**Background**
We build woodworking machines for joinery and furniture shops with 5 to 50 people. They now saw, rout, drill and edge-band panels on separate machines, and lose time and accuracy each time a panel is set up again. We need a CNC machining centre for wood panels that routs, drills and glues edge band in one clamping. We plan 60 machines a year.

**Goals**
- Work on panels up to 3,700 × 1,150 × 50 mm, including routing and banding all four edges.
- Carry 200 kg on the table.
- Place holes and edges within 0.3 mm.
- Move at 50 m/min along and across the panel between cuts.
- Give at least 10 kW at the cutter, and change at least 10 tools without an operator.
- Drill rows at the 32 mm furniture pitch.
- Glue band 0.4 to 3 mm thick, with two kinds on board.
- Carry chips and offcuts out while the machine works.
- Cost no more than €150,000 to build.

**Constraints**
- Customers keep their HSK-F63 tools: up to 6 kg, and angle heads up to 10 kg.
- Operators load from the front, which must stay open over the full length. Anyone who steps in there must trigger a category 1 stop to IEC 60204-1. Customers fence the ends and rear.
- Floor area is at most 9.0 × 4.8 m, including the operator's zone. The control cabinet stands apart.
- Mass without the cabinet is at most 8,000 kg, for ordinary workshop floors.
- The site gives 400 V three-phase at 30 kW, compressed air at 7 bar and a 250 mm extraction hose.
- Wood dust reaches everything.

# The design

**What the brief loads onto the machine**

Moving masses are estimates: column and arm 1,300 kg, router saddle 450 kg, gluing saddle 250 kg. The worst case has both saddles at the arm's tip while the column brakes from full speed.

**Reaching over the panel**

1. **The panel stands still and a column travels behind it.** A moving table would carry a 3,700 mm panel past two tools 1,237 mm apart. It sweeps 2 × 3,700 + 1,237 = 8,637 mm, which leaves almost nothing of the 9.0 m for buffers, covers and the spindle cooler.

2. **One cantilever arm, no gantry.** A gantry is stiffer, but its front leg would sweep the loading side. The arm is a closed box of 15 mm plate, 410 mm deep with its roof (I ≈ 5.4 × 10⁸ mm⁴). Both saddles weigh 6,870 N and act 1,800 mm before the column. The arm sags 6,870 × 1,800³ / (3 × 210,000 × 5.4 × 10⁸) = 0.12 mm, at about 5 MPa. Stiffness sets the plate, not strength.

3. **A saddle on each flank.** Both saddles on one flank would push one of them out by at least the gluing cover's 420 mm. Its share of the sag would grow by a factor of (2,220 / 1,800)³ = 1.9.

4. **The bed is a cage of tubes and ribs.** Three 200 × 400 × 10 mm tubes weigh about 1.9 t. With 20 mm walls they would add 1.7 t and break the 8 t limit. Cast beds need large patterns, which 60 machines a year and the cost aim don't justify.

**Moving two tonnes at 60 m/min**

5. **Rack and pinion for X and Y.** A 50 mm ball screw long enough for X would whirl below 300 rpm; at 20 mm lead it needs 2,500. A pinion feeding 200 mm a turn, behind a 10:1 reducer and a 3,000 rpm servo, gives 60 m/min.

6. **Ball screws, 32 × 10, for the three Z axes,** each with a braked servo. Travel is 400 mm.

| Axis | Needs | Has |
|---|---|---|
| X | 2,000 kg × 2.5 m/s² = 5,000 N | 5,950 N, peak 8,925 N |
| Y, router | 450 kg × 5 m/s² = 2,250 N | 2,650 N |
| Z | under 250 kg to hold, so under 2,450 N | 3,300 N, peak 5,000 N |
| C, round the spindle | saw in an angle head, assumed 300 N × 0.15 m = 45 N·m | 28 × 110/36 = 85 N·m |
| Gluing swivel | about 1 kg·m² to 48 rpm in 0.2 s = 25 N·m | 85 N·m |
| Tool disc | 11 × 6 kg at 0.25 m, to 20 rpm in 0.5 s = 17 N·m | 28 N·m |

7. **Size 35 rails, 800 mm apart, carry the column.** With the column's centre of mass estimated 215 mm before the front rail, the rear pair of blocks is pulled up with (6,870 × 1,740 + 12,750 × 215) / 800 = 18 kN. The front pair then carries 38 kN, or 19 kN a block. Peak braking adds about 3 kN to each leading block. It also yaws the arm, which pushes each block sideways with about 8,925 × 1,640 / (2 × 840) = 8.7 kN. The blocks' ratings and life under this must be checked before release.

8. **Limit switches trip 130 mm before the X buffers.** Peak force stops 2,000 kg from 1 m/s in 1 / (2 × 4.46) = 112 mm. The other 18 mm allow only 18 ms to respond; with the 0.1 s assumed below, the switches must trip 82 mm earlier, which the panel length allows.

**Holding, cutting and banding**

9. **Seven consoles, set by hand along two rails, each with two vacuum pods.** A flat table would block routing through and edge banding. The recess under a pod holds it with 96 × 103 mm × 0.08 N/mm² = 790 N. Rated spindle torque on a 20 mm cutter pushes 9.5 / 0.01 = 950 N, so at an assumed friction of 0.3 such a cut needs five pods.

10. **A bought 12 kW liquid-cooled spindle and a bought drill block.** The block has nine vertical spindles at 32 mm and two double-ended horizontal heads. Developing either for 60 machines a year would work against the cost aim.

11. **The tool disc sits at the rear of the router's travel.** The spindle fetches its own tools, so no changer arm is needed. Angle heads don't fit the plain forks and are changed by hand.

12. **The gluing head turns about its main pressure roller,** so the roller stays on the edge at corners. Three band coils ride on the same slide, which keeps the band's path at one length. Slotted guides adjust for band thickness.

13. **Hood, curtain and belt deal with chips.** A four-sided curtain drops 100 mm, to just below the pods' tops. A brush shoe follows the spindle. Much of what extraction misses falls on a 500 mm belt that leaves at the left end.

**Making 60 a year**

- Bed, column, arm, saddles and slides: S235 tube and plate, sawn, laser- or plasma-cut, then welded. Frames are stress-relieved before their guide seats are ground, so seats carry 0.5 mm to grind off.
- Rail shoulders: a welded bar, ground with the seats, aligns the rear X rail and rack.
- Covers: 2 mm DC01, laser-cut, bent and painted. The arm's end plate reaches down to the nose cover's sheet, because the transport prop bears there and would dent the sheet if there were 3 mm of air above it.
- Console beams: 540 a year of one section, enough for an extrusion die in 6063. One chamber carries the vacuum.
- Bearing blocks, glue pot and applicator: milled 6061.
- Swivel rings and pinions: turned and hobbed C45.
- Bought: rails, racks, screws, servos, reducers, spindle, drill block, slip ring, pods, valves, cable chains.

**Assembly and service**

1. Weld, relieve, grind and drill the bed; level it on 21 feet.
2. Fit X rails, rack, console rails, the belt's tail drum and the covers.
3. Slide the console and X blocks onto their rails, build up the consoles, close the bed's ends and fit the belt.
4. Lower the column onto the blocks and set the pinion mesh in the reducer's slotted holes.
5. Fit saddles, Z units, spindle, drills, gluing head and magazines.
6. Lay the lines: one chain behind the bed, two on the arm, one to the spindle. The gluing head gets its lines through two hoses and a slip ring.
7. Hang hood, shoe and curtain; measure the sag table; bolt the light curtain's posts to the floor and prove the stops.

A pump greases the X blocks and pinion. Coils lift off without tools.

**Verdict against the brief**

- Panel length: met. Between limit switches all units share ±2,151 mm; from either side stop, 4,126 mm can be worked.
- Panel width: met, 1,275 mm from the front stops, limited by the drills.
- Thickness: met for clearance. The raised curtain clears a 50 mm panel by 45 mm, and the rollers are 70 mm high. Tall band round the turning bar is to be tested.
- 200 kg: met. All of it on the middle of one console bends it about 0.4 mm, at 8 MPa; fine work needs the load spread.
- 0.3 mm: to be tested. Arm sag alone takes 0.12 mm, and the top walls of the bed's tubes give under the guide blocks, which tilts the arm further. Each 0.1 mm that the front rail sinks lowers the tip by 0.1 × (1,740 + 800) / 800 = 0.32 mm, so the control corrects Z from a sag table measured on each machine. Errors along X and Y (racks, reducer play, yaw) have yet to be summed.
- 50 m/min: met, 60.
- 10 kW: met, 12. Ten tools: met, 12 including the one in the spindle.
- HSK-F63 tools: interface met. Tools of 6 kg in the plastic forks, and angle heads inside the brush shoe, are to be tested. A saw 150 mm off the axis hits the brush, 100 mm off it, so the brush, held by six screws, must come off for angle heads.
- 32 mm drilling: met.
- Band 0.4 to 3 mm: adjustment provided, bond to be tested. Round the 50 mm turning bar, 3 mm band strains by 3 / 53 = 5.7%, round the 56 mm rollers by 3 / 59 = 5.1% and, drawn tight round the 25 mm guide post, by 3 / 28 = 10.7%. All are past the yield of ABS (about 3%), so bar, rollers and post must grow or the band be warmed before them. Two kinds on board: met, three coils, threaded by hand.
- Chips and offcuts: to be tested.
- Floor: met, about 8.3 × 4.4 m with mats, light curtain and cooler.
- Mass: met on the estimate of 7,000 kg; to be weighed.
- 30 kW: to be tested. Ratings while routing are 12 (spindle) + 6 (X) + 2.8 (Y) + 1.9 (Z) + 0.45 (C) + 1.5 (cooler) + 0.37 (belt) + 1.2 (glue heat) = 26.2 kW; the vacuum pump, the 24 V supply, losses and peaks come on top. Only 3.8 kW is left for them, so pump and losses must be added up first. Peaks of X and Y alone make it 26.2 + 3 + 1.4 = 30.6 kW, so the control slows the axes to stay within 30.
- Air: met for pressure, the cylinders are sized for 6 of the 7 bar. Extraction: connection met, 250 mm outlet.
- Wood dust: to be tested. Guides and ball nuts have wipers, the swivels' gears cases; the X and Y racks lie open and need covers.
- Front open: met. Category 1 stop for anyone who steps in: met for the axes, by three safety mats and a light curtain. The mats alone would leave the right-hand 0.2 m of the front and a 0.5 m strip between mats and consoles unsensed. To ISO 13855, with 0.22 s to brake and 0.1 s assumed for sensing and control, their outer edge would have to lie 1.71 m (1.2 + 1.6 × 0.32) before the router hood's foremost reach; it lies 0.8 m before it, and the floor limit would let it out by only 0.5 m more. So a light curtain of 30 mm resolution runs just outside the mats, between posts beyond both ends of the front, where the customer's fence joins them. It needs 0.13 + 1.6 × 0.32 = 0.64 m and has 0.9 m. Its upright field ends 2.3 m up, too high for an arm to reach 0.9 − 1.6 × 0.32 = 0.39 m over it. A low field, 0.25 m above the floor, runs from there to the bed and senses anyone who stays in front of it. Beside the bed's ends nobody would be sensed, so the customer's fence must also close the gaps between the low field's arms and the bed, 0.4 m on the left and 0.2 m on the right, with panels 0.8 m high, as the drills pass 0.9 m up. The stop is reset from outside, and only when both fields and the mats are clear. These distances don't cover the cutter: the spindle's shaft, about 0.007 kg·m², takes at least 0.007 × 2,513 / 12 = 1.5 s from 24,000 rpm, so hood and lowered curtain must be proven to guard it. Whether dust trips the light curtain is to be tested.
- €150,000: not costed. Weldments, bought units and the shared extrusion serve it.

Weak spots that stay open:

- If the mains fail, the X brake alone needs about 160 mm, so the column can reach its buffer at about 0.43 m/s. The 40 × 30 mm rubber must then take 2,000 × 0.43² / 2 = 185 J, or give way to a shock absorber. Switches that trip 82 mm earlier, as point 8 asks, leave 212 mm, which is enough if the brake closes within 50 ms.
- Small parts on few pods need lighter cuts. Torn loose, one could hit the operator, so the number of pods under it is entered with each part, and the control refuses cuts heavier than trials allow for that number. Hood and curtain must also be shown to stop a thrown part.
- When the drills work more than about 1,060 mm behind the front stops, the lowered curtain's strips brush the column's flared foot.
- The rear Y switch is passed during tool changes, at a monitored 250 mm/s. With 15 mm to the buffer, 5 of them for braking, the control must respond within 40 ms; if it takes the 0.1 s assumed above, the speed must drop to 130 mm/s.

**Next steps**

Trials must show how heavy a cut each number of pods allows; release waits for them.

design.py (build123d, millimetres) builds the pieces and their assembly, and ends with product, the parts list, where each made piece names the folder of its shop programs. Its other words: bodies: what moves as one, the first standing still; joins: how the copies of a body hold; joints: a tree, each at 0 in the pose drawn; stops: copies that meet at the end of a range; couples: gears, screws, belts and cables; cables: drawn only; order: each copy with the way it comes from, and how far; show: about six seconds of the product at work; beside: lies by the product; slings: cloth or cord fast to two bodies; carries: the load of its use; yearly: how many are made in a year; spec: the ratings, loads, sizes and flows of such a product; drives: what moves each axis; tools: tool points with their payload. Part 1 of 6:

FILE: design.py
"""Cantilever machining centre for wood panels, with router, drill block and edge gluing unit."""

import math
from collections import defaultdict
from contextlib import contextmanager

from build123d import *


X, Y, Z = Vector(1, 0, 0), Vector(0, 1, 0), Vector(0, 0, 1)
CUT = Mode.SUBTRACT


def spaced(count, pitch, middle=0):
    """Places at an even pitch about a middle."""
    return [middle + (k - (count - 1) / 2) * pitch for k in range(count)]


def grid(xs, ys, zs):
    return [(x, y, z) for x in xs for y in ys for z in zs]


def circle(count, radius, z, first=0, x=0):
    """Places on a bolt circle."""
    turns = [math.radians(first + 360 * k / count) for k in range(count)]
    return [(x + radius * math.cos(a), radius * math.sin(a), z) for a in turns]


# Stock and standard parts
SHEET, PLATE = 2, 15
# Each frame is stress-relieved and straightened; its guide seats are then ground in one setting, and drilled from the ground faces.
GRIND = 0.5  # what the grinder takes off a seat
DOWEL_D, DOWEL_L = 10, 20
PITCH = {3: 0.5, 4: 0.7, 5: 0.8, 6: 1, 8: 1.25, 10: 1.5, 12: 1.75, 20: 2.5}
CLEAR = {3: 3.4, 4: 4.5, 5: 5.5, 6: 6.6, 8: 9, 10: 11}
CAP_HEAD = {3: 5.5, 4: 7, 5: 8.5, 6: 10, 8: 13, 10: 16}
# Profile rails to ISO 12090: rail width and height, screw, counterbore depth; block width, length and height, its holes along and across, their depth
GUIDE = {25: (23, 22, 6, 9, 48, 84, 40, 35, 35, 8), 30: (28, 26, 8, 12, 60, 100, 45, 40, 40, 10), 35: (34, 29, 8, 12, 70, 138, 55, 72, 50, 12)}
# Servos with IEC 60072 flanges: square, pilot, bolt circle, screw, shaft and its length, body length
SERVO = {"X": (140, 130, 165, 10, 24, 50, 300), "Y": (116, 110, 130, 8, 24, 50, 230), "Z": (96, 80, 100, 6, 19, 40, 225)}
# Planetary reducers: foot length and width, screw, pilot, height, output shaft and its length
REDUCER = {"X": (200, 140, 10, 110, 170, 32, 85), "Y": (170, 100, 8, 80, 140, 25, 50)}
SHRINK = 0.04  # interference of pinions and bushes
# Racks: width to the pitch line, height, screw, counterbore depth, holes from the back
RACK = {"X": (26, 29, 8, 9, 11), "Y": (22, 24, 6, 7, 9)}
PINION_R, PINION_FEED = 32, 200  # module 3 x 20 and module 2 x 30, helical: 200 a turn
BUFFER_D, BUFFER_L = 40, 30
# From 1000 mm/s the drives brake X in 110 and a saddle in 60; a limit switch trips so far before its buffer, and stays covered up to it
OVERTRAVEL = {"X": 130, "Y": 90}
SWITCH_AT, SWITCH_FACE, SWITCH_GAP = {axis: BUFFER_L + way for axis, way in OVERTRAVEL.items()}, 10, 3
GROMMET = {"Large": 76, "Small": 22}  # their holes

# Bed
HALF = 3600  # the beams are welded from two halves, as the saw takes 6000
BEAM_W, BEAM_H, BEAM_WALL = 200, 400, 10
FRONT_BEAM_Y, FRONT_BEAM_TOP = 210, 680
MID_BEAM_Y, REAR_BEAM_Y, REAR_BEAM_TOP = 1590, 2470, 720
SILL_W, SILL_H, SILL_WALL, BED_UNDER = 80, 160, 8, 70
BED_BACK = REAR_BEAM_Y + BEAM_W / 2
RIB_X = [-HALF + PLATE / 2, *spaced(5, 1200), HALF - PLATE / 2]
FOOT_Y, FOOT_OFF, FOOT_PAD, FOOT_PAD_T = (220, 1600, 2380), 45, 120, 20
PANEL_BOTTOM, SLOT_Z, SLOT_X, POST_SEAM, PANEL_SEAM, FASCIA_SEAM = 60, (460, 572), (-2455, 3390), -3420, 121, 467
PANEL_SCREW_Z, FASCIA_SCREW_Y, FASCIA_BACK, FASCIA_R = (110, 410), 145, 160, 40
PANEL_HOLES = spaced(8, 490)
PANEL_SCREW_X = [side * HALF / 2 + x for side in (-1, 1) for x in PANEL_HOLES]
SLOPE_L, SLOPE_HOLES = HALF / 2, spaced(2, 1200)
REAR_SLOPE = [(850, 462), (MID_BEAM_Y - BEAM_W / 2, 670), (MID_BEAM_Y - BEAM_W / 2, 710)]
FRONT_SLOPE = [(FRONT_BEAM_Y + BEAM_W / 2, 650), (FRONT_BEAM_Y + BEAM_W / 2, 610), (410, 462)]
SLOPE_SCREW_Z = {"front": 634, "rear": 694}
DECK_Y, DECK_TOP, DECK_L, DECK_HOLE_Y, CLEAT_W, CLEAT_T = (1684, 2376), 795, 1200, (1780, 2280), 50, 10
END_SCREWS = [(50, 330), (1420, 130), (1420, 590), (200, 130)]
REAR_END_SCREWS = [(1560, 130), (2420, 130), (1740, 680), (2320, 680)]
END_TOP, END_FLANGE_Y = 690, (330, 1340)
TRAY_W, TRAY_H, TRAY_T = 220, 60, 5
TRAY_FLOOR = BED_UNDER + 90
SUPPLY_HEIGHT, EARTH_HEIGHT, MEDIA_HEIGHT = 130, 210, 300  # on the connector plate
X_RAIL_Y, STRIP_T, RAIL_L = (1640, 2440), 50 - GRIND, 7180
X_RAIL_Z = REAR_BEAM_TOP + STRIP_T
X_HOLES, X_RACK_HOLES, CONSOLE_RAIL_HOLES = spaced(90, 80), spaced(60, 120), spaced(60, 120)  # the lightly loaded console rails are ordered with every second hole
X_RACK_Y, X_END, X_LUG_Y = 2532, 2900, 1580
DATUM_Y, DATUM_T = (X_RAIL_Y[1] + GUIDE[35][0] / 2, X_RACK_Y - RACK["X"][0]), 4  # the shoulders for rear rail and rack
CONSOLE_STRIP_W, CONSOLE_STRIP_T = 30, 10 - GRIND
CONSOLE_RAILS = ((215, FRONT_BEAM_TOP + CONSOLE_STRIP_T), (1525, REAR_BEAM_TOP + CONSOLE_STRIP_T))

# Chip belt
DRUM_D, DRUM_Z, HEAD_DRUM_X, TAIL_DRUM_X, BELT_Y, BELT_W, BELT_T = 150, 360, -3880, 3480, 630, 500, 3
BELT_CHEEK_T, BELT_CHEEK_GAP, BELT_FLANGE_HOLES, RUNNER_T = 15, 540, spaced(2, 90), 10
TAKE_UP_Y = spaced(2, 600)  # two screws draw the tail axle toward the bed's end
TROUGH_Z = DRUM_Z + DRUM_D / 2 - RUNNER_T
RETURN_Z, RETURN_SLOT_H, CLIP_H = DRUM_Z - DRUM_D / 2, 30, 14

# Consoles, in a frame on the floor under each one's middle
CONSOLE_X, SIDE_STOP_X = (-1730, -1218, -783, -311, 315, 992, 1650), 2130
CONSOLE_Y, CONSOLE_L, CONSOLE_W, CONSOLE_H, CONSOLE_WING = 60, 1490, 110, 80, 78
SHOE_L, SHOE_W, SHOE_T, SHOE_SCREW_X, RISER_H = 280, 60, 20, 67, REAR_BEAM_TOP - FRONT_BEAM_TOP
CONSOLE_Z = CONSOLE_RAILS[1][1] + GUIDE[25][6] + SHOE_T
CONSOLE_TOP = CONSOLE_Z + CONSOLE_H
VACUUM_X, INLET_Z, INLET_PLATE_T, BLIND_PLATE_T, HOSE_D, VALVES_Y, VALVE_BLOCK = 36, 61, 8, 3, 14, 88, (150, 44, 45)
CLAMP_X, CLAMP_HOLES = 105, spaced(2, 30)
POD_Y, POD = (250, 1330), (160, 115, 100)
# Wherever a pod stands, one self-closing valve at least lies under its suction recess
PORT_Y, POD_RECESS = spaced(13, 90, sum(POD_Y) / 2), (96, 103, 2)
PIN_Y, PIN_D, PIN_STROKE, PIN_BARREL, PIN_HOLES = (135, 1440), 20, 140, 32, spaced(2, 56)
LIFT_Y, LIFT_X, LIFT_STROKE, LIFT_Z, LIFT_HOLES = (450, 1100), 115, 120, CONSOLE_Z + 46, spaced(2, 64)
LIFT_BAR, STOP_BAR_H = (20, 1050, 30), 55
NOSE_FRONT, NOSE_BOTTOM, NOSE_KNEE, NOSE_SCREWS = -60, 485, 705, [(78, 824), (118, 824)]
BUTTONS = {22: grid(spaced(2, 56), [NOSE_FRONT], [665]), 12: [(-32, NOSE_FRONT, 610)]}  # by their threads

# Column and arm, in a frame on the floor under the arm's middle line
COLUMN_X = 80
BASE_HALF, BASE_Y, BASE_T, X_BLOCK_X = 520, (1558, 2760), 30 - GRIND, 420
BASE_Z = X_RAIL_Z + GUIDE[35][6]
BASE_TOP = BASE_Z + BASE_T
ARM_HALF, ARM_Z, ARM_TIP, COLUMN_Y, ROOF_HALF = 150, (1245, 1640), -330, (1700, 2400), 200
ARM_TOP = ARM_Z[1] + PLATE
NOSE_SIDE, NOSE_Z, NOSE_DEPTH, NOSE_HOLES = 420, 1450, 40, spaced(2, 260)
BULKHEAD_Y = (350, 1000)
Y_RAIL_Z, Y_RAIL_L, Y_RAIL_MID, Y_STRIP_T, Y_HOLES = (1310, 1590), 2300, 830, 20 - GRIND, spaced(29, 80)
Y_RACK_X, Y_RACK_L, Y_RACK_MID, Y_RACK_HOLES = 203, 2000, 1150, spaced(16, 125)
Y_LUG_Y, BUFFER_X, BUFFER_Z, STRIKER_L, STRIKER_H = 1990, 185, 1450, OVERTRAVEL["Y"] + 10, 90
EYE_AT = (0, -290, ARM_TOP)
CARRIER_Z = 1525
COLUMN_BOX_AT, COLUMN_MANIFOLD_Z, GREASE_PUMP_AT, GREASE_HOLE = (0, COLUMN_Y[1] + PLATE, 1520), 1380, (380, 2250), (380, 2130)
JUNCTION, CONNECTOR, MANIFOLD, GREASE_PUMP = (200, 100, 200), (126, 80, 70), (126, 50, 50), (126, 110, 110)  # each hangs by two ears

# Saddles: side, span along the arm, blocks, strikers' outer faces, Z units, chain's middle
SADDLE_X, SADDLE_T, SADDLE_Z = ARM_HALF + Y_STRIP_T + GUIDE[30][6], 20 - 2 * GRIND, (1110, 1990)
SADDLE_FACE = SADDLE_X + SADDLE_T
SADDLES = {"Y1": (-1, (502, 1175), (750, 1040), (700, 1150), (1000, 700), -48), "Y2": (1, (545, 955), (600, 900), (550, 950), (750,), 113)}
Y_DRIVE_BACK, Y_DRIVE_Z, SADDLE_SUNK_D, SADDLE_SUNK = 95, 1690, 14, 8.2
TOWER_Y, TOWER_T, TOWER_BOTTOM = 935, 10, 1810
SEAT = (60, 125, 10)  # a chain's end is screwed to one of these
# Cable chains: width, height, middle radius of the bend, lower and upper straight; and the links in the bend
CHAIN, BEND_LINKS = {"X": (140, 70, 230, 1600, 1600), "Y": (125, 60, 343, 560, 510), "Z": (70, 76, 186, 360, 360)}, {"X": 10, "Y": 12, "Z": 8}
CHAIN_WALL, CHAIN_TONGUE, Y_CHAIN_BEND, X_CHAIN_Y, X_CHAIN_END = 3, 60, 400, 2690, -120
TONGUE_HOLES, BASE_CABLE_HOLE, TOWER_CABLE_HOLE, HOSE_INLET = spaced(2, 44), (-300, 2620), (-150, 1885), (70, 500)
EAR_HOLES, JUNCTION_EARS = (spaced(2, box[0] + 24) for box in (CONNECTOR, JUNCTION))
SADDLE_BOX_AT, SADDLE_MANIFOLD_AT = {"Y1": (-163, 2060), "Y2": (228, 2190)}, (720, 1950)
X_SEAT_Z = TRAY_FLOOR + 2 * CHAIN["X"][2]
TOWER_TOP = ARM_TOP + 2 * CHAIN["Y"][2] - SEAT[2]
Z_CHAIN_X, Z_CHAIN_Y, Z_CHAIN_BEND = -340, 890, 2575

# Z units, in a frame on the saddle's face with x outward
Z_RAIL_Y, Z_RAIL_L, Z_RAIL_MID, Z_HOLES, Z_RISER = (-95, 95), 720, 1490, spaced(12, 60), (30 - 2 * GRIND, 40)
Z_LOW, Z_TRAVEL, Z_LEAD = 1130, 400, 10
SLIDE_X, SLIDE_T, SLIDE_W, SLIDE_H, SLIDE_BLOCKS = Z_RISER[0] + GUIDE[25][6], 20 - 2 * GRIND, 280, 420, (50, 270)
SLIDE_FACE = SLIDE_X + SLIDE_T
SLIDE_AT = {"Z1": Z_LOW + Z_TRAVEL, "Z2": Z_LOW + Z_TRAVEL, "Z3": Z_LOW + 90}
SCREW_X, SCREW_D, JOURNAL_D, NUT_D, NUT_Z, NUT_H, NUT_FLANGE = 36, 32, 20, 50, 270, 50, 12
NUT_HOLES = [(x, y, 0) for x, y, _ in circle(8, 32.5, 0) if abs(y) > 1]  # DIN 69051, form B
NUT_HOUSING_HOLES = [(y, z) for y in (-40, 40) for z in (12, 38)]
RING_H, BLOCK = 20, (66, 136, 40)
UPPER_BLOCK_Z = Z_LOW + Z_TRAVEL + NUT_Z + NUT_H + RING_H
LOWER_BLOCK_Z = Z_LOW + NUT_Z - NUT_FLANGE - RING_H
BLOCK_SCREW_Y, BEARING_D, CAP_HOLES, CAP_T = (-40, 40), 47, grid((-22, 22), (-22, 22), [0]), 5
THRUST_W, FLOATING_W, CAP_GAP = 28, 14, 0.6  # the thrust pair stands proud of its block, so that the cap clamps it at any tolerance
BEARING_SEAT = BLOCK[2] + CAP_GAP - THRUST_W
STILT, STILT_X, STILT_Y = (60, 20, 85), -2, (-58, 58)
STILT_HOLES, STILT_DOWELS = grid(spaced(2, 36, STILT_X), STILT_Y, [0]), grid([STILT_X], STILT_Y, [0])
Z_MOTOR_Z = UPPER_BLOCK_Z + BLOCK[2] + STILT[2] + PLATE
TOOL_X, SHELF_Z, SHELF_END, GUSSET_Y = 385, {"Z1": 90, "Z2": 90, "Z3": 207}, 513, 125
NECK_D, SPINDLE_HOLES, NOSE_DROP = 120, circle(6, 88, 0), 130
DRILL_AIR_X, DRILL_DOWELS = 225, [(180, -58, 0), (435, 58, 0)]
DRILL_HOLES, DRILL_X, DRILL_STROKE, DRILL_BOX_H = grid((150, 300, 465), (-58, 58), [0]), spaced(9, 32, TOOL_X - 3 * 32), 60, 170

# Swivels (C axis and gluing head), below the bearing's seat in a shelf
SWIVEL_D, SWIVEL_BORE, SWIVEL_RECESS = 230, 125, 5
SWIVEL_SEAT = SWIVEL_D + 0.15  # the bearing is bought, so the slip fit's play is in the recess
CASE_X, CASE_HALF, CASE_FLOOR, CASE_HOLES = (-195, 124), 124, -56, grid((-180, 109), (-109, 109), [0])
MODULE, RING_TEETH, PINION_TEETH, BACKLASH, GEAR_Z, RING_TOP, RING_BOTTOM = 2, 110, 36, 0.12, (-50, -30), -26, -85
GEAR_CENTRES = MODULE * (RING_TEETH + PINION_TEETH) / 2
OUTER_RING_HOLES, INNER_RING_HOLES, SOCKETS = circle(6, 103, 0, 30), circle(6, 74, 0), circle(3, 74, 0, 30)
GEARED_HOLES, GEARED_PILOT, GEARED_SHAFT, GEARED_SHAFT_L = grid((-25, 25), (-45, 45), [0]), 50, 20, 65
KEY_W, KEY_TOP, KEYWAY_TO = 6, 12.5, 12.8  # DIN 6885 on a shaft of 20

# Gluing head, below the swivel ring
HEAD_POSTS, POST_L, HEAD_DECK_T, HEAD_VALVES_X = [(-235, 60), (-235, -60), (80, 65), (85, -45)], 205, 10, -190
HEAD_DECK_Z = -PLATE - POST_L
DECK_FRONT, DECK_SIDE, GUARD_Z, GUARD_SCREW_X, GUARD_SCREW_Y = -275, 178, (-70, 135), (-30, 60), (-190, -110)
POT, POT_AT, POT_FLOOR, POT_HOLES, LID_T, WASHER_T, INSULATOR_H = (144, 116, 100), (94, -135), 30, grid((-60, 60), (-48, 48), [0]), 10, 1.6, 10
POT_ROOM, ROOM_X = (84, 80, 12), 16  # length, width and corner radius of the melting room, and its middle
ROLLER_X, FEED_Y, ROLLER_D, ROLLER_H, PRESS_X, PRESS_D = 50, -240, 40, 70, (0, -100, -190), 56
BAND_T, FILM, FEED_CORE_D, TYRE_D = 2, 0.2, 30, 41  # the tyre presses 0.3 into the band
BAND_X = ROLLER_X - ROLLER_D / 2 - FILM - BAND_T
CUP_X, HEATER_X, HEATER_D, ROLLER_MOTOR_HOLES = 26, (11, 41), 12.5, spaced(2, 56)
HEATER_SCREWS = grid(HEATER_X, [POT[1] / 2 - 15], [0])
# The applicator, from the glue roller's axis: its front and back, its width, and the gap over and under the roller
APPLICATOR_X, APPLICATOR_W, END_GAP, APPLICATOR_GASKET_T = (-13, 52), 70, 0.4, 0.5
APPLICATOR_H = INSULATOR_H + HEAD_DECK_T + 2 + ROLLER_H + 5 - APPLICATOR_GASKET_T
CHAMBER_D, CHAMBER_X, CHANNEL_D, CHANNEL_X, APPLICATOR_HEATER = 43, 1.6, 11, 25, (41, -50)
APPLICATOR_HOLES, APPLICATOR_DOWELS = grid([24], (-25, 25), [0]), grid([-4], (-28, 28), [0])
BRIDGE_X, BRIDGE_T, BRIDGE_POST_L, STANDOFF_L = 4, 6, 138, 20
GUIDE_Y, GUIDE_HOLES, GUIDE_SLOT, KNIFE_AT, KNIFE_HOLES = (POT_AT[1], -85), (-8, 6), 7.2, (135, -196), grid(spaced(2, 30), [-15], [0])
AIR_SLIDE, AIR_SLIDE_Y, AIR_SLIDE_HOLES = (50, 70, 32), 52, grid([0], (62, 112), [0])  # from its roller's axis
PRESS_TRAVEL, COUNTER_TRAVEL = (-40, 20), (-1.5, 20)
SLIP_BORE, SLIP_HOLES, SLIP_LEADS = 70, circle(4, 50, 0, 45), [(47, 0, 0), (0, 47, 0)]
# The band's way in the head lies in a frame whose x points away from the swivel's axis: under one roller, over the next, and round a turning bar
BAND_WAY, CHEEK_Y, CHEEK_T, CHEEK_HOLES = Rot(0, 0, -135), -37, 10, (100, 145)
BAND_R, TURNING_D, TURNING_Z, TURNING_L = (PRESS_D + BAND_T) / 2, 50, -13, 95
BAND_ROLLERS = ((BAND_R, 170), (118, 170 - 2 * BAND_R))
TURNING_X = BAND_ROLLERS[1][0] + BAND_R + (TURNING_D + BAND_T) / 2

# Band magazine, which rides on the gluing slide behind its cover, from the swivel's axis
COIL_AT, COIL_D, COIL_CORE, COIL_Z, COIL_PLATE_T, BRAKE_T, COIL_HUB_H, COLLAR_H = (-30, 600), 560, 120, spaced(3, 110, 410), 3, 6, 28, 16
SPINE_AT, SPINE, FOOT_HOLES, GUIDE_POST_D, GUIDE_POST_Y = (-170, 290), 60, grid((-180, 10), (150, 190), [0]), 25, 300
CARRIER_T, BAND_INLET_Z, MAST_Y = 10, COIL_Z[1] + 20, (140, 200)
COIL_HUB_HOLES = circle(3, 35, 0)

# Tool magazine
OVERRUN = 15  # from the place of the tool change to the buffer; behind its limit switch Y1 runs at a monitored 250 mm/s, and stops in 5
TOOL_PLACES, TOOL_R, TOOL_Z, DISC_R, DISC_T, FORK_T, FORK_HOLES, HUB_HOLES = 12, 250, 1420, 214, 10, 8, (160, 185), circle(4, 34, 0, 45)
GROOVE_Z, GROOVE_D, GROOVE_W, GROOVE_SLOPE = -18, 55, 3.75, math.tan(math.radians(30))  # gripper groove of HSK-F63, DIN 69893
FORK_LIP, FORK_BORES = 3.6, ((0, GROOVE_D + 0.2), (26.3, 66))  # seat and mouth: each one's middle and diameter
FORK_TOP = TOOL_Z + GROOVE_Z + FORK_T / 2 + 0.1
DISC_Z = FORK_TOP - FORK_T - DISC_T

# Hood and covers, in the column's frame
HOOD_X, HOOD_Y, HOOD_Z, HOOD_SHOULDER = (-972, -356), (500, 1175), (1315, 2017), 1765
HOOD_TOP_EDGE = [(-853, HOOD_SHOULDER), (-840, 1993), (-740, 1955), (-610, 1935), (-520, 1950), (-465, 1985), (-465, HOOD_Z[1])]
WINDOW = [(-833, 1680), (-578, 1657), (-468, 1717), (-468, 1650), (-458, 1650), (-458, 1898), (-490, 1903)]
PANE, PANE_T = [(-872, 1660), (-578, 1640), (-444, 1640), (-444, 1950), (-490, 1950), (-712, 1830), (-872, 1750)], 3
PANE_RIVETS, HOOD_NOTCH, HOOD_SPY_HOLE = [(-855, 1740), (-702, 1818), (-485, 1932)], (-612, 1910), (-650, 1472)
HOOD_POST, HOOD_POST_Z, HOOD_SCREW_X, HOOD_SCREW_Z = (160, 40), (1310, 2010), -375, spaced(8, 90, 1665)
TIE, TIE_Z, TIE_SCREW_X, HOOD_FLANGE_X, HOOD_BACK_Z, BOX_ARM_Z = 30, 1660, spaced(3, 250, -680), -400, 1470, (1850, 1930)
CURTAIN_VALVE_AT, CURTAIN_VALVE_HOLES, ROOF_HOSE_AT = (-932, 1642), grid(spaced(2, 40), spaced(2, 40), [0]), (-906, 652)
# The curtain's frame slides on the hood
FRAME_X, FRAME_Y, HEM_Z, CURTAIN_DROP = (HOOD_X[0] - 4, -196), (HOOD_Y[0] - 4, HOOD_Y[1] + 7), 1065, 100
HIGH_STRIP_Z, LOW_STRIP_Z, FRAME_STEP_X, FRAME_END_X, FRAME_TAB = (1265, 1410), (1200, 1236), -400, -216, 34
CURTAIN_T, BAR_L, BAR_T, CURTAIN_HOLES, CURTAIN_SCREW_Z = 3, 655, 6, spaced(7, 100), {"high": 1283, "low": 1219}
LUG_TOP, LUG_T, GUIDED, GUIDED_Y, GUIDED_PLATE_T = 1309, 6, (33, 64, 140), (560, 1153), 10
GUIDED_Z = LUG_TOP + GUIDED_PLATE_T + 2
GUIDED_THROUGH, GUIDED_TAPPED, LUG_HOLES = [(0, -12, 25), (0, 12, 85)], [(0, 12, 104), (0, -12, 128)], spaced(2, 24)
# Suction shoe under the C axis, from the spindle's axis
SHOE_END, SHOE_PLATE_T, DUCT_X, DUCT_D, DUCT_TOP, SKIRT_X, SKIRT_HALF, SKIRT_BOTTOM = 340, 6, 259, 150, 570, -105, 100, -225
SKIRT_HOLES, SKIRT_FLANGE_T = grid((-60, 130, 310), (-86, 86), [0]), 4.5
FUNNEL_Y, FUNNEL_IN, FUNNEL_EDGE, OUTLET_D = (755, 1085), -790, [(-968, HOOD_SHOULDER + SHEET), (-1020, 1865), (-1060, 2380)], 250
BOX, BOX_AT, BOX_SEAM, BOX_HOLES, BOX_FLOOR_Y = (402, 200, 370), (-636, 612, BOX_ARM_Z[1]), 125, spaced(2, 300), spaced(2, 168)
BOARD, BOARD_HOLES = (120, 70, 1.6), grid(spaced(3, 54), (-29, 29), [0])
SENSOR_X, OUTPUT_X, TERMINAL_Y, INLET_X = (-38, -18, 18, 38), (-28, 28), 28, 53  # terminals on the board
COVER_HALF, COVER_IN, COVER_H, COVER_DROP, COVER_GLANDS = 210, 75, 816, 5, [(283, 0), (465, 120)]
COVER_SCREW_X, COVER_SCREW_Y = (140, 460), (-140, 140)

# Transport prop and what lies on the floor
PROP_AT, PROP_BEAM, PROP_BEAM_L, PROP_POST, PROP_POST_X, PROP_RUNG_Z, PROP_PAD_T = (COLUMN_X, -330), 100, 2260, 70, 265, (255, 612), 10
TIMBER, TIMBER_X, PROP_PULL = (150, 62), (-695, 793), 150
PROP_POST_Z = (2 * TIMBER[1] + PROP_BEAM, NOSE_Z - NOSE_SIDE / 2 - PROP_PAD_T)
MAT, MAT_AT = (2418, 760, 14), (-220, -940)
# Light curtain: its posts' places, their height, and the low arm's reach toward the bed and height
LIGHT_X, LIGHT_Y, LIGHT_TOP, LIGHT_REACH, LIGHT_LOW = (-4040, 3850), -1410, 2320, 1370, 250


# ---------------------------------------------------------------- features

def slab(xs, ys, zs, mode=Mode.ADD):
    """A block between limits."""
    with Locations((min(xs), min(ys), min(zs))):
        Box(*(abs(b - a) for a, b in (xs, ys, zs)), align=Align.MIN, mode=mode)


def about(size, middle=0):
    return (middle - size / 2, middle + size / 2)


def rods(d, points, way, length, mode=Mode.ADD):
    """Round bodies that start at the points and run along way."""
    with Locations(*[Plane(p, z_dir=way) for p in points]):
        Cylinder(d / 2, length, align=(Align.CENTER, Align.CENTER, Align.MIN), mode=mode)


def holes(d, points, way, depth):
    rods(d, points, way, depth, CUT)


def cones(d0, d1, points, way, length, mode=CUT):
    """Tapers that start at the points and run along way."""
    with Locations(*[Plane(p, z_dir=way) for p in points]):
        Cone(d0 / 2, d1 / 2, length, align=(Align.CENTER, Align.CENTER, Align.MIN), mode=mode)


def countersinks(d, points, way):
    """For the head of an ISO 10642 screw."""
    cones(2.24 * d, CLEAR[d], points, way, (2.24 * d - CLEAR[d]) / 2)


def pilot_bore(d, point, way, depth):
    """A bore with a lead-in of 0.5."""
    holes(d, [point], way, depth)
    cones(d + 1, d, [point], way, 0.5)


def moved(points, x=0, y=0, z=0):
    return [(p[0] + x, p[1] + y, p[2] + z) for p in points]


def outline(corners, radius=0):
    with BuildSketch() as face:
        Polygon(*corners, align=None)
        if radius:
            fillet(face.vertices(), radius)
    return face.sketch


def rounded(w, h, radius):
    with BuildSketch() as face:
        RectangleRounded(w, h, radius)
    return face.sketch


def slot(centres, width, rotation=0):
    with BuildSketch() as face:
        SlotCenterToCenter(centres, width, rotation)
    return face.sketch


def hexagon(across):
    with BuildSketch() as face:
        RegularPolygon(across / 2, 6, major_radius=False)
    return face.sketch


def folded(line, radius=SHEET):
    """Section of a bent sheet: line is one face, and the metal lies to its left; radius is the inside one."""
    near = [Vector(*p) for p in line]
    ways = [(b - a).normalized() for a, b in zip(near, near[1:])]
    lefts = [Z.cross(w) for w in (ways[0], *ways, ways[-1])]
    far = [p + (a + b) * SHEET / (1 + a.dot(b)) for p, a, b in zip(near, lefts, lefts[1:])]
    with BuildSketch() as face:
        Polygon(*[(p.X, p.Y) for p in near + far[::-1]], align=None)
        for k in range(1, len(near) - 1):
            outer, inner = (near[k], far[k]) if ways[k - 1].cross(ways[k]).Z > 0 else (far[k], near[k])
            fillet(face.vertices().sort_by_distance(outer)[0], radius + SHEET)
            fillet(face.vertices().sort_by_distance(inner)[0], radius)
    return face.sketch


def hollow(w, h, wall):
    """Section of a cold-formed box tube to EN 10219."""
    with BuildSketch() as face:
        RectangleRounded(w, h, 2 * wall)
        RectangleRounded(w - 2 * wall, h - 2 * wall, wall, mode=CUT)
    return face.sketch


def along(axis, sketch, limits, mode=Mode.ADD):
    """Extrudes a sketch between limits on an axis; it is drawn in (y, z), (x, z) or (x, y)."""
    plane = Plane.YZ if axis == X else Plane.XZ if axis == Y else Plane.XY
    extrude(Pos(axis * min(limits)) * (plane * sketch), amount=abs(limits[1] - limits[0]), dir=axis, mode=mode)


def turned(profile, mode=Mode.ADD):
    """Revolves (radius, z) corners about z."""
    revolve(Plane.XZ * outline(profile), Axis.Z, mode=mode)


def teeth(count, inside_r):
    """Rim of an involute spur gear of 20 degrees, with a tooth on +x."""
    pitch_r, angle = MODULE * count / 2, math.radians(20)
    base_r, tip_r, root_r = pitch_r * math.cos(angle), pitch_r + MODULE, pitch_r - 1.25 * MODULE

    def flank(r, tooth, side):
        roll = math.acos(min(base_r / r, 1))
        half = (math.pi * MODULE - BACKLASH) / 4 / pitch_r + math.tan(angle) - angle - math.tan(roll) + roll
        turn = 2 * math.pi * tooth / count + side * half
        return (r * math.cos(turn), r * math.sin(turn))

    with BuildLine() as tooth:
        ThreePointArc(*[flank(r, 0, -1) for r in (root_r, pitch_r, tip_r)])
        Line(flank(tip_r, 0, -1), flank(tip_r, 0, 1))
        ThreePointArc(*[flank(r, 0, 1) for r in (tip_r, pitch_r, root_r)])
        Line(flank(root_r, 0, 1), flank(root_r, 1, -1))
    return Face(Wire([edge.rotate(Axis.Z, 360 * k / count) for k in range(count) for edge in tooth.edges()]), [Wire.make_circle(inside_r)])


def block_holes(size, x=0, y=0, z=0):
    """The four screws of a guide block that runs along x."""
    return grid(spaced(2, GUIDE[size][7], x), spaced(2, GUIDE[size][8], y), [z])


def servo_holes(axis, z=0):
    return circle(4, SERVO[axis][2] / 2, z, 45)


def reducer_holes(axis, z=0):
    length, width = REDUCER[axis][:2]
    return grid(spaced(2, length - 26), spaced(2, width - 30), [z])


def in_frame(frame, points):
    return [tuple((frame * Pos(*p)).position) for p in points]


def swapped(points):
    """The same pattern with x and y exchanged."""
    return [(y, x, z) for x, y, z in points]


# ---------------------------------------------------------------- bed

def in_half(places):
    """Those places along the bed that fall on one half, from that half's middle."""
    return [x - HALF / 2 for x in places if x > 0]


def guide_beam(top_holes=(), side=0, side_z=0):
    """Origin in the middle of its top face. Tapped M6 for fascia and chip slope."""
    with BuildPart() as beam:
        along(X, Pos(0, -BEAM_H / 2) * hollow(BEAM_W, BEAM_H, BEAM_WALL), about(HALF))
        if top_holes:
            holes(6, top_holes, -Z, BEAM_WALL)
        if side:
            holes(6, grid([m + x for m in spaced(2, SLOPE_L) for x in SLOPE_HOLES], [side * BEAM_W / 2], [side_z]), Y * -side, BEAM_WALL)
    return beam.part


def make_front_beam():
    return guide_beam(grid(PANEL_HOLES, [FASCIA_SCREW_Y - FRONT_BEAM_Y], [0]), 1, SLOPE_SCREW_Z["front"] - FRONT_BEAM_TOP)


def make_middle_beam():
    return guide_beam((), -1, SLOPE_SCREW_Z["rear"] - REAR_BEAM_TOP)


def make_rear_beam():
    return guide_beam()


def make_sill():
    with BuildPart() as sill:
        along(X, Pos(0, SILL_H / 2) * hollow(SILL_W, SILL_H, SILL_WALL), about(HALF))
        holes(6, grid(PANEL_HOLES, [-SILL_W / 2], [PANEL_SCREW_Z[0] - BED_UNDER]), Y, SILL_WALL)
    return sill.part


def bed_rib(screws=()):
    """Notched for sills and beams, with the chip trough and a slot for the belt's return run"""
    sill_top, seat, front_seat = BED_UNDER + SILL_H, REAR_BEAM_TOP - BEAM_H, FRONT_BEAM_TOP - BEAM_H
    (f0, f1), (m0, m1), (r0, r1) = (about(BEAM_W, y) for y in (FRONT_BEAM_Y, MID_BEAM_Y, REAR_BEAM_Y))
    (t0, t1), (p0, p1), top = about(BELT_W + 20, BELT_Y), about(40, PANEL_SCREW_Z[1]), DECK_TOP - SHEET - CLEAT_T
    (y0, z0), (y1, z1) = REAR_SLOPE[:2]
    with BuildPart() as rib:
        along(X, outline([(SHEET + SILL_W, BED_UNDER), (r1 - SILL_W, BED_UNDER), (r1 - SILL_W, sill_top), (r1, sill_top), (r1, seat), (r0, seat), (r0, top),
                          (m1, top), (m1, seat), (m0, seat), (m0, z1), (t1, z0 + (t1 - y0) * (z1 - z0) / (y1 - y0)), (t1, TROUGH_Z), (t0, TROUGH_Z),
                          (t0, 500), (f1, 590), (f1, front_seat), (f0, front_seat), (f0, p1), (SHEET + 10, p1), (SHEET + 10, p0), (SHEET, p0),
                          (SHEET, sill_top), (SHEET + SILL_W, sill_top)]), about(PLATE))
        with BuildSketch(Plane.YZ):
            for y, z, w, h, r in ((BELT_Y, RETURN_Z, BELT_W + 20, RETURN_SLOT_H, 10), (1200, 310, 340, 240, 60), (2030, 430, 440, 440, 80)):
                with Locations((y, z)):
                    RectangleRounded(w, h, r)
        extrude(amount=PLATE, both=True, mode=CUT)
        if screws:
            holes(6, [(-PLATE / 2, y, z) for y, z in screws], X, PLATE)
            holes(CLEAR[10], grid([-PLATE / 2], [BELT_Y + y for y in TAKE_UP_Y], [DRUM_Z]), X, PLATE)
    return rib.part


def make_bed_rib():
    return bed_rib()


def make_end_rib():
    return bed_rib(END_SCREWS + REAR_END_SCREWS)


def make_foot_pad():
    with BuildPart() as pad:
        slab((-PLATE / 2, FOOT_PAD - 30), about(FOOT_PAD), (-FOOT_PAD_T, 0))
        holes(20, [(FOOT_OFF, 0, 0)], -Z, FOOT_PAD_T)
    return pad.part


def make_rail_strip():
    """Levelled on the stress-relieved bed, stitch welded, and ground there with all other strips."""
    with BuildPart() as strip:
        slab(about(HALF), about(60), (0, STRIP_T))
        holes(8, grid(in_half(X_HOLES), [0], [STRIP_T]), -Z, 22)
    return strip.part


def make_rack_strip():
    """Seat of the rear rail and the rack, with an unground land between them for the datum bar."""
    land = [y - X_RAIL_Y[1] for y in DATUM_Y]
    with BuildPart() as strip:
        slab(about(HALF), (-30, 90), (0, STRIP_T))
        slab(about(HALF), land, (STRIP_T, STRIP_T + GRIND))
        holes(8, grid(in_half(X_HOLES), [0], [STRIP_T]) + grid(in_half(X_RACK_HOLES), [land[1] + RACK["X"][4]], [STRIP_T]), -Z, 22)
    return strip.part


def make_datum_bar():
    """Plug welded. Its flanks are ground with the seats: rear rail and rack are pushed against them, and the front rail is set from the rear one."""
    with BuildPart() as bar:
        slab(about(HALF), about(DATUM_Y[1] - DATUM_Y[0]), (0, DATUM_T))
        holes(18, grid(spaced(12, 300), [0], [0]), Z, DATUM_T)
    return bar.part


def make_console_strip():
    with BuildPart() as strip:
        slab(about(HALF), about(CONSOLE_STRIP_W), (0, CONSOLE_STRIP_T))
        holes(6, grid(in_half(CONSOLE_RAIL_HOLES), [0], [CONSOLE_STRIP_T]), -Z, CONSOLE_STRIP_T)
    return strip.part


def make_panel_rail():
    with BuildPart() as rail:
        slab(about(HALF), (0, 10), about(40))
        holes(6, grid(PANEL_HOLES, [0], [0]), Y, 10)
    return rail.part


def make_deck_cleat():
    with BuildPart() as cleat:
        slab(about(CLEAT_W), about(DECK_Y[1] - DECK_Y[0] - 40), (0, CLEAT_T))
        holes(6, grid(spaced(2, CLEAT_W - 24), [y - sum(DECK_Y) / 2 for y in DECK_HOLE_Y], [CLEAT_T]), -Z, CLEAT_T)
    return cleat.part


def make_belt_runner():
    with BuildPart() as runner:
        slab(about(5900), about(60), (0, RUNNER_T))
    return runner.part


def make_chain_tray():
    with BuildPart() as tray:
        slab(about(HALF), (0, TRAY_W), (-TRAY_T, TRAY_H - TRAY_T))
        slab(about(HALF), (TRAY_T, TRAY_W - TRAY_T), (0, TRAY_H), CUT)
    return tray.part


def make_chain_seat():
    with BuildPart() as seat:
        slab(about(SEAT[0]), about(SEAT[1]), (0, SEAT[2]))
        holes(6, grid([0], TONGUE_HOLES, [SEAT[2]]), -Z, SEAT[2])
    return seat.part


def make_stop_lug():
    """Carries a rubber buffer and a limit switch's bracket."""
    height = BASE_Z + BASE_T / 2 - REAR_BEAM_TOP
    with BuildPart() as lug:
        slab((0, 100), about(40), (0, height + 25))
        holes(8, [(0, 0, height)], X, 16)
    return lug.part


def switch_bracket(axis):
    with BuildPart() as bracket:
        slab((0, SWITCH_AT[axis] + 18), about(30), (-12, 0))
        holes(12, [(SWITCH_AT[axis], 0, 0)], -Z, 12)
    return bracket.part


def make_switch_bracket():
    return switch_bracket("X")


def make_arm_switch_bracket():
    return switch_bracket("Y")


def make_head_cheek():
    """Origin on the drum's axis; the shaft goes in through the slot."""
    root = -HALF - HEAD_DRUM_X
    with BuildPart() as cheek:
        along(Y, outline([(-45, -70), (20, -70), (root, -180), (root, 90), (-45, 70)]), about(BELT_CHEEK_T))
        along(Y, Pos(-30, 0) * slot(60, 28), about(BELT_CHEEK_T), CUT)
        holes(10, grid([0], [-BELT_CHEEK_T / 2], BELT_FLANGE_HOLES), Y, BELT_CHEEK_T)
    return cheek.part


def make_tail_cheek():
    """Origin on the drum's axis; the axle's flats slide in its slot, which leaves 25 to take up."""
    root = HALF - PLATE - TAIL_DRUM_X
    with BuildPart() as cheek:
        along(Y, outline([(-45, -45), (root, -130), (root, 40), (-45, 40), (-45, 8.4), (36, 8.4), (36, -8), (-45, -8)]), about(PLATE))
    return cheek.part


def make_connector_plate():
    with BuildPart() as plate:
        slab((0, 6), about(TRAY_W), (0, MEDIA_HEIGHT + 70))
        for z in (SUPPLY_HEIGHT, MEDIA_HEIGHT):
            along(X, Pos(0, z) * rounded(116, 70, 6), (0, 6), CUT)
        holes(6, grid([0], EAR_HOLES, (SUPPLY_HEIGHT, MEDIA_HEIGHT)) + [(0, 0, EARTH_HEIGHT)], X, 6)
    return plate.part


def front_sheet(xs, low, top):
    """A sheet of the bed's front between two places; low: it comes down to the floor gap; top: it folds over the beam."""
    half, roof = (xs[1] - xs[0] - 2) / 2, FRONT_BEAM_TOP + SHEET
    line = [(0, PANEL_BOTTOM if low else SLOT_Z[1]), *([(0, roof), (FASCIA_BACK, roof)] if top else [(0, SLOT_Z[0]), (20, SLOT_Z[0])])]
    screws = [x - sum(xs) / 2 for x in PANEL_SCREW_X if xs[0] < x < xs[1]]
    with BuildPart() as sheet:
        along(X, folded(line[::-1], FASCIA_R if top else SHEET), (-half, half))
        if low:
            holes(CLEAR[6], grid(screws, [0], PANEL_SCREW_Z), Y, SHEET)
        if top:
            holes(CLEAR[6], grid(screws, [FASCIA_SCREW_Y], [roof]), -Z, SHEET)
        if not low:
            holes(GROMMET["Small"], [(math.copysign(SIDE_STOP_X, sum(xs)) - sum(xs) / 2, VALVES_Y, roof)], -Z, SHEET)
    return sheet.part


FRONT_SHEETS = {"Left post": ((-HALF - 3, POST_SEAM), True, True), "Left panel": ((POST_SEAM, SLOT_X[0]), True, True), "Right post": ((SLOT_X[1], HALF + 3), True, True),
                "Middle panel": ((SLOT_X[0], PANEL_SEAM), True, False), "Right panel": ((PANEL_SEAM, SLOT_X[1]), True, False),
                "Left fascia": ((SLOT_X[0], FASCIA_SEAM), False, True), "Right fascia": ((FASCIA_SEAM, SLOT_X[1]), False, True)}


def make_left_post():
    return front_sheet(*FRONT_SHEETS["Left post"])


def make_left_panel():
    return front_sheet(*FRONT_SHEETS["Left panel"])


def make_right_post():
    return front_sheet(*FRONT_SHEETS["Right post"])


def make_middle_panel():
    return front_sheet(*FRONT_SHEETS["Middle panel"])


def make_right_panel():
    return front_sheet(*FRONT_SHEETS["Right panel"])


def make_left_fascia():
    return front_sheet(*FRONT_SHEETS["Left fascia"])


def make_right_fascia():
    return front_sheet(*FRONT_SHEETS["Right fascia"])


def make_rear_slope():
    with BuildPart() as slope:
        along(X, folded(REAR_SLOPE), about(SLOPE_L - 2))
        holes(CLEAR[6], grid(SLOPE_HOLES, [REAR_SLOPE[1][0]], [SLOPE_SCREW_Z["rear"]]), -Y, SHEET)
    return slope.part


def make_front_slope():
    with BuildPart() as slope:
        along(X, folded(FRONT_SLOPE), about(SLOPE_L - 2))
        holes(CLEAR[6], grid(SLOPE_HOLES, [FRONT_SLOPE[1][0]], [SLOPE_SCREW_Z["front"]]), Y, SHEET)
    return slope.part


def make_deck():
    half = (DECK_Y[1] - DECK_Y[0]) / 2
    with BuildPart() as deck:
        along(X, folded([(half, -30), (half, 0), (-half, 0), (-half, -30)]), about(DECK_L - 2))
        holes(CLEAR[6], grid(spaced(2, DECK_L - CLEAT_W + 24), [y - sum(DECK_Y) / 2 for y in DECK_HOLE_Y], [0]), -Z, SHEET)
    return deck.part


def end_cover(side):
    """Closes the trough's end; its top folds inward as a chip deflector. The belt leaves through the left one."""
    line, back = [(side * SHEET, PANEL_BOTTOM), (side * SHEET, END_TOP), (-side * 190, END_TOP - 45)], MID_BEAM_Y - BEAM_W / 2
    with BuildPart() as cover:
        along(Y, folded(line[::side]), (SHEET + 1, back - 1))
        for ys in ((0, END_FLANGE_Y[0]), (END_FLANGE_Y[1], back)):
            slab((-200, 200), ys, (END_TOP - 12, END_TOP), CUT)
            slab((-side * 1, -side * 200), ys, (600, END_TOP), CUT)
        along(X, outline([(0, END_TOP - 45), (45, END_TOP), (0, END_TOP)]), about(10), CUT)
        holes(CLEAR[6], [(0, y, z) for y, z in END_SCREWS], X * side, SHEET)
        if side < 0:
            slab((0, -SHEET), about(BELT_CHEEK_GAP + 50, BELT_Y), (DRUM_Z - 195, DRUM_Z + 135), CUT)
            holes(GROMMET["Large"], [(0, *HOSE_INLET)], -X, SHEET)
        else:
            holes(20, grid([0], [BELT_Y + y for y in TAKE_UP_Y], [DRUM_Z]), X, SHEET)
    return cover.part


def make_left_end_cover():
    return end_cover(-1)


def make_right_end_cover():
    return end_cover(1)


def make_rear_end_cover():
    with BuildPart() as cover:
        slab(about(SHEET), (MID_BEAM_Y - BEAM_W / 2 + 1, BED_BACK - 1), (PANEL_BOTTOM, REAR_BEAM_TOP - 2))
        holes(CLEAR[6], [(-SHEET / 2, y, z) for y, z in REAR_END_SCREWS], X, SHEET)
    return cover.part


# ---------------------------------------------------------------- consoles

def console_section():
    """Outline and chambers of the extrusion; the upper right one, which no screw enters, leads the vacuum."""
    half = CONSOLE_W / 2
    right = [(CONSOLE_WING, 0), (CONSOLE_WING, 10), (half, 10), (half, CONSOLE_H - 4), (half - 4, CONSOLE_H)]
    top = CONSOLE_H - 10
    rooms = [[(x0, z0), (x1, z0), (x1, z1), (x0, z1)] for x0, x1, z0, z1 in ((8 - half, -26, 8, top), (-21, 21, 8, top), (26, half - 8, 8, 47), (26, half - 8, 52, top))]
    return right + [(-x, z) for x, z in right[::-1]], rooms


def console_beam(pins):
    shape, rooms = console_section()
    with BuildPart() as beam:
        along(Y, outline(shape), (0, CONSOLE_L))
        for room in rooms:
            along(Y, outline(room), (0, CONSOLE_L), CUT)
        holes(CLEAR[8], grid((-SHOE_SCREW_X, SHOE_SCREW_X), [y - CONSOLE_Y for y, _ in CONSOLE_RAILS], [10]), -Z, 10)
        holes(CLEAR[6], grid((-SHOE_SCREW_X, SHOE_SCREW_X), [VALVES_Y - CONSOLE_Y], [10]), -Z, 10)
        for side in (-1, 1):
            flank = [(y + h, LIFT_Z - 12) for y in LIFT_Y for h in LIFT_HOLES] + NOSE_SCREWS
            holes(6, [(side * CONSOLE_W / 2, y - CONSOLE_Y, z - CONSOLE_Z) for y, z in flank], X * -side, 8)
        if pins:
            holes(PIN_BARREL + 1, grid([0], [y - CONSOLE_Y for y in PIN_Y], [CONSOLE_H]), -Z, CONSOLE_H)
            holes(6, grid([0], [y + h - CONSOLE_Y for y in PIN_Y for h in PIN_HOLES], [CONSOLE_H]), -Z, 10)
            holes(12, grid([VACUUM_X], [y - CONSOLE_Y for y in PORT_Y], [CONSOLE_H]), -Z, 10)  # M12x1 for the vacuum valves
    return beam.part


def make_console_beam():
    return console_beam(True)


def make_side_stop_beam():
    return console_beam(False)


def console_lid(thickness, inlet=False):
    """Bonded to an end of the extrusion, it seals the vacuum chamber; the inlet is tapped M12x1."""
    with BuildPart() as lid:
        along(Y, Pos(0, CONSOLE_H / 2 - 2) * rounded(CONSOLE_W - 2, CONSOLE_H - 6, 2), (0, thickness))
        if inlet:
            holes(12, [(VACUUM_X, 0, INLET_Z)], Y, thickness)
    return lid.part


def make_inlet_plate():
    return console_lid(INLET_PLATE_T, inlet=True)


def make_blind_plate():
    return console_lid(BLIND_PLATE_T)


def make_console_shoe():
    sunk = block_holes(25, z=SHOE_T) + grid([CLAMP_X], CLAMP_HOLES, [SHOE_T])
    with BuildPart() as shoe:
        slab(about(SHOE_L), about(SHOE_W), (0, SHOE_T))
        holes(CLEAR[6], sunk, -Z, SHOE_T)
        holes(11, sunk, -Z, 7)
        holes(8, grid((-SHOE_SCREW_X, SHOE_SCREW_X), [0], [SHOE_T]), -Z, SHOE_T)
    return shoe.part


def make_console_riser():
    with BuildPart() as riser:
        slab(about(2 * CONSOLE_WING + 4), about(SHOE_W), (0, RISER_H))
        holes(CLEAR[8], grid((-SHOE_SCREW_X, SHOE_SCREW_X), [0], [RISER_H]), -Z, RISER_H)
    return riser.part


NOSE_LINE = [(CONSOLE_Y - 1, CONSOLE_TOP - 2), (10, CONSOLE_TOP - 2), (NOSE_FRONT, NOSE_KNEE), (NOSE_FRONT, NOSE_BOTTOM + 40), (NOSE_FRONT + 40, NOSE_BOTTOM), (60, NOSE_BOTTOM)]


def make_nose_strip():
    """Leads the console's hoses down into the bed's slot, and holds the buttons for clamps, vacuum and lifting bar."""
    with BuildPart() as strip:
        along(X, folded(NOSE_LINE), about(CONSOLE_W))
        for d, places in BUTTONS.items():
            holes(d + 0.5, places, Y, SHEET)
    return strip.part


def make_nose_cheek():
    back, above = NOSE_SCREWS[-1][0] + 15, FRONT_BEAM_TOP + 12
    with BuildPart() as cheek:
        along(X, outline([*NOSE_LINE[1:], (60, SLOT_Z[1] - 15), (-8, SLOT_Z[1] - 15), (-8, above), (CONSOLE_Y - 2, above), (CONSOLE_Y - 2, CONSOLE_Z + 12),
                          (back, CONSOLE_Z + 12), (back, CONSOLE_TOP - 2)]), about(SHEET))
        holes(CLEAR[6], [(-SHEET / 2, y, z) for y, z in NOSE_SCREWS], X, SHEET)
    return cheek.part


def make_side_stop_cap():
    half, back = CONSOLE_W / 2 + SHEET, NOSE_SCREWS[-1][0] + 15 - CONSOLE_Y
    with BuildPart() as cap:
        along(Z, folded([(-half, back), (-half, -6), (half, -6), (half, back)]), (12, CONSOLE_H))
        holes(40, [(0, -6, 46)], Y, SHEET)
        holes(CLEAR[6], [(-half, y - CONSOLE_Y, z - CONSOLE_Z) for y, z in NOSE_SCREWS], X, 2 * half)
    return cap.part


LIFT_BAR_HOLES = grid([0], [y - sum(LIFT_Y) / 2 for y in LIFT_Y], [LIFT_BAR[2]])


def make_lifting_bar():
    """Carries a panel while it is slid against the stops."""
    with BuildPart() as bar:
        slab(about(LIFT_BAR[0]), about(LIFT_BAR[1]), (0, LIFT_BAR[2]))
        holes(CLEAR[6], LIFT_BAR_HOLES, -Z, LIFT_BAR[2])
        countersinks(6, LIFT_BAR_HOLES, -Z)
    return bar.part


def make_side_stop_bar():
    """Raised, it stands 25 above the lifting bars; lowered, 75 under the pods."""
    with BuildPart() as bar:
        slab(about(LIFT_BAR[0]), about(LIFT_BAR[1]), (0, STOP_BAR_H))
        holes(CLEAR[6], moved(LIFT_BAR_HOLES, z=STOP_BAR_H - LIFT_BAR[2]), -Z, STOP_BAR_H)
    return bar.part


# ---------------------------------------------------------------- column and arm

X_PINION_Y = X_RACK_Y + PINION_R
SPINDLE_X = -SADDLE_FACE - TOOL_X
Y_RANGE = {name: (ARM_TIP + BUFFER_L - s[3][0], Y_LUG_Y - BUFFER_L - s[3][1]) for name, s in SADDLES.items()}
DISC_AT = (SPINDLE_X, SADDLES["Y1"][4][0] + Y_RANGE["Y1"][1] - OVERRUN + TOOL_R)


def make_base_plate():
    """Origin at the bed's front, under the arm's middle line, level with the plate's underside"""
    y0, y1 = BASE_Y
    with BuildPart() as plate:
        along(Z, outline([(-BASE_HALF, y0), (BASE_HALF, y0), (BASE_HALF, 2510), (260, y1), (-260, y1), (-BASE_HALF, 2510)], 4), (0, BASE_T))
        holes(REDUCER["X"][3] + 4, [(0, X_PINION_Y, BASE_T)], -Z, BASE_T)
        holes(90, [(*BASE_CABLE_HOLE, BASE_T)], -Z, BASE_T)
        holes(40, [(*GREASE_HOLE, BASE_T)], -Z, BASE_T)
        holes(6, moved(grid(EAR_HOLES, [0], [BASE_T]), *GREASE_PUMP_AT), -Z, 14)
        holes(10, moved(reducer_holes("X", BASE_T), y=X_PINION_Y), -Z, BASE_T)
        holes(CLEAR[8], [p for x in (-X_BLOCK_X, X_BLOCK_X) for y in X_RAIL_Y for p in block_holes(35, x, y, BASE_T)], -Z, BASE_T)
    return plate.part

def make_arm_cheek():
    """One flank of column and arm."""
    with BuildPart() as cheek:
        along(X, outline([(ARM_TIP, ARM_Z[0]), (COLUMN_Y[0], ARM_Z[0]), (COLUMN_Y[0], BASE_TOP), (COLUMN_Y[1], BASE_TOP), (COLUMN_Y[1], ARM_Z[1]), (ARM_TIP, ARM_Z[1])]), about(PLATE))
        holes(200, [(-PLATE / 2, sum(COLUMN_Y) / 2, 1080)], X, PLATE)
    return cheek.part


def make_arm_floor():
    with BuildPart() as floor:
        slab(about(2 * (ARM_HALF - PLATE)), (0, COLUMN_Y[0] - ARM_TIP), (0, PLATE))
    return floor.part


def make_bulkhead():
    with BuildPart() as wall:
        slab(about(2 * (ARM_HALF - PLATE)), about(PLATE), (0, ARM_Z[1] - ARM_Z[0] - PLATE))
        holes(140, [(0, -PLATE / 2, 190)], Y, PLATE)
    return wall.part


def column_wall(height):
    """Front or back of the column; it flares to the base plate."""
    right = [(330, 0), (330, 20), (ARM_HALF + 10, 200), (ARM_HALF + 10, height)]
    return outline(right + [(-x, z) for x, z in right[::-1]])


def make_column_front():
    with BuildPart() as wall:
        along(Y, column_wall(ARM_Z[0] - BASE_TOP), (-PLATE, 0))
    return wall.part


def make_column_back():
    with BuildPart() as wall:
        along(Y, column_wall(ARM_Z[1] - BASE_TOP), (0, PLATE))
        holes(6, grid(JUNCTION_EARS, [PLATE], [COLUMN_BOX_AT[2] - BASE_TOP]) + grid(EAR_HOLES, [PLATE], [COLUMN_MANIFOLD_Z - BASE_TOP]), -Y, PLATE)
    return wall.part


def make_arm_roof():
    """Carries both Y racks and the fixed ends of both chains."""
    tongue = Y_CHAIN_BEND + CHAIN["Y"][3] + CHAIN_TONGUE / 2
    rack_x = Y_RACK_X - RACK["Y"][0] + RACK["Y"][4]
    with BuildPart() as roof:
        slab(about(2 * ROOF_HALF), (ARM_TIP, COLUMN_Y[1] + PLATE), (0, PLATE))
        holes(6, grid((-rack_x, rack_x), [Y_RACK_MID + y for y in Y_RACK_HOLES], [PLATE]), -Z, PLATE)
        holes(6, [(s[5] + x, tongue, PLATE) for s in SADDLES.values() for x in TONGUE_HOLES], -Z, PLATE)
        holes(20, [(*EYE_AT[:2], PLATE)], -Z, PLATE)
    return roof.part


def make_eye_pad():
    """Doubles the roof under the eye bolt."""
    with BuildPart() as pad:
        slab(about(60), about(60), (-PLATE, 0))
        holes(20, [(0, 0, 0)], -Z, PLATE)
    return pad.part


def make_arm_end():
    """Reaches down to the nose cover's sheet, on which the transport prop bears; above, it leaves 3 to slip the cover on."""
    side = NOSE_SIDE - 2 * SHEET
    with BuildPart() as plate:
        along(Y, Pos(0, -1.5) * rounded(side, side - 3, 8), (-PLATE, 0))
        holes(8, grid((-BUFFER_X, BUFFER_X), [0], [BUFFER_Z - NOSE_Z]), -Y, PLATE)
        for way in (-1, 1):
            holes(6, grid([way * side / 2], [-PLATE / 2], NOSE_HOLES), X * -way, 14)
    return plate.part


def make_nose_cover():
    """A tray; origin in the middle of its face."""
    half = NOSE_SIDE / 2
    section = folded([(-half, NOSE_DEPTH), (-half, 0), (half, 0), (half, NOSE_DEPTH)])
    with BuildPart() as cover:
        along(Z, section, about(NOSE_SIDE - 5 * SHEET))
        along(X, folded([(NOSE_DEPTH, half), (0, half), (0, -half), (NOSE_DEPTH, -half)]), about(NOSE_SIDE - 5 * SHEET))
        holes(CLEAR[6], grid([-half], [12 + PLATE / 2], NOSE_HOLES), X, NOSE_SIDE)
    return cover.part


def make_arm_strip():
    with BuildPart() as strip:
        slab(about(Y_RAIL_L), about(60), (0, Y_STRIP_T))
        holes(8, grid(Y_HOLES, [0], [Y_STRIP_T]), -Z, Y_STRIP_T)
    return strip.part


def make_arm_lug():
    """Carries a rubber buffer and a limit switch's bracket."""
    with BuildPart() as lug:
        slab((ARM_HALF - BUFFER_X, 25), (0, PLATE), about(140))
        holes(8, [(0, 0, 0)], Y, PLATE)
    return lug.part


def make_chain_hanger():
    with BuildPart() as hanger:
        slab(about(TOWER_T), about(CHAIN["X"][0]), (X_SEAT_Z - BASE_Z, 0))
        along(X, Pos(0, -130) * rounded(110, 130, 15), about(TOWER_T), CUT)
    return hanger.part


def make_magazine_carrier():
    """Origin on the tool disc's axis; it shields the tools from above."""
    root = -ARM_HALF - DISC_AT[0]
    with BuildPart() as plate:
        along(Z, outline([(root, -45), (root, 330), (-200, 330), (-570, 20), (-570, -20), (-300, -45)]), (0, PLATE))
        holes(GEARED_PILOT + 1, [(0, 0, PLATE)], -Z, PLATE)
        holes(6, moved(swapped(GEARED_HOLES), z=PLATE), -Z, PLATE)
    return plate.part


def make_carrier_gusset():
    with BuildPart() as gusset:
        along(Y, outline([(0, 0), (340, 0), (340, -20), (20, -95), (0, -95)]), about(10))
    return gusset.part
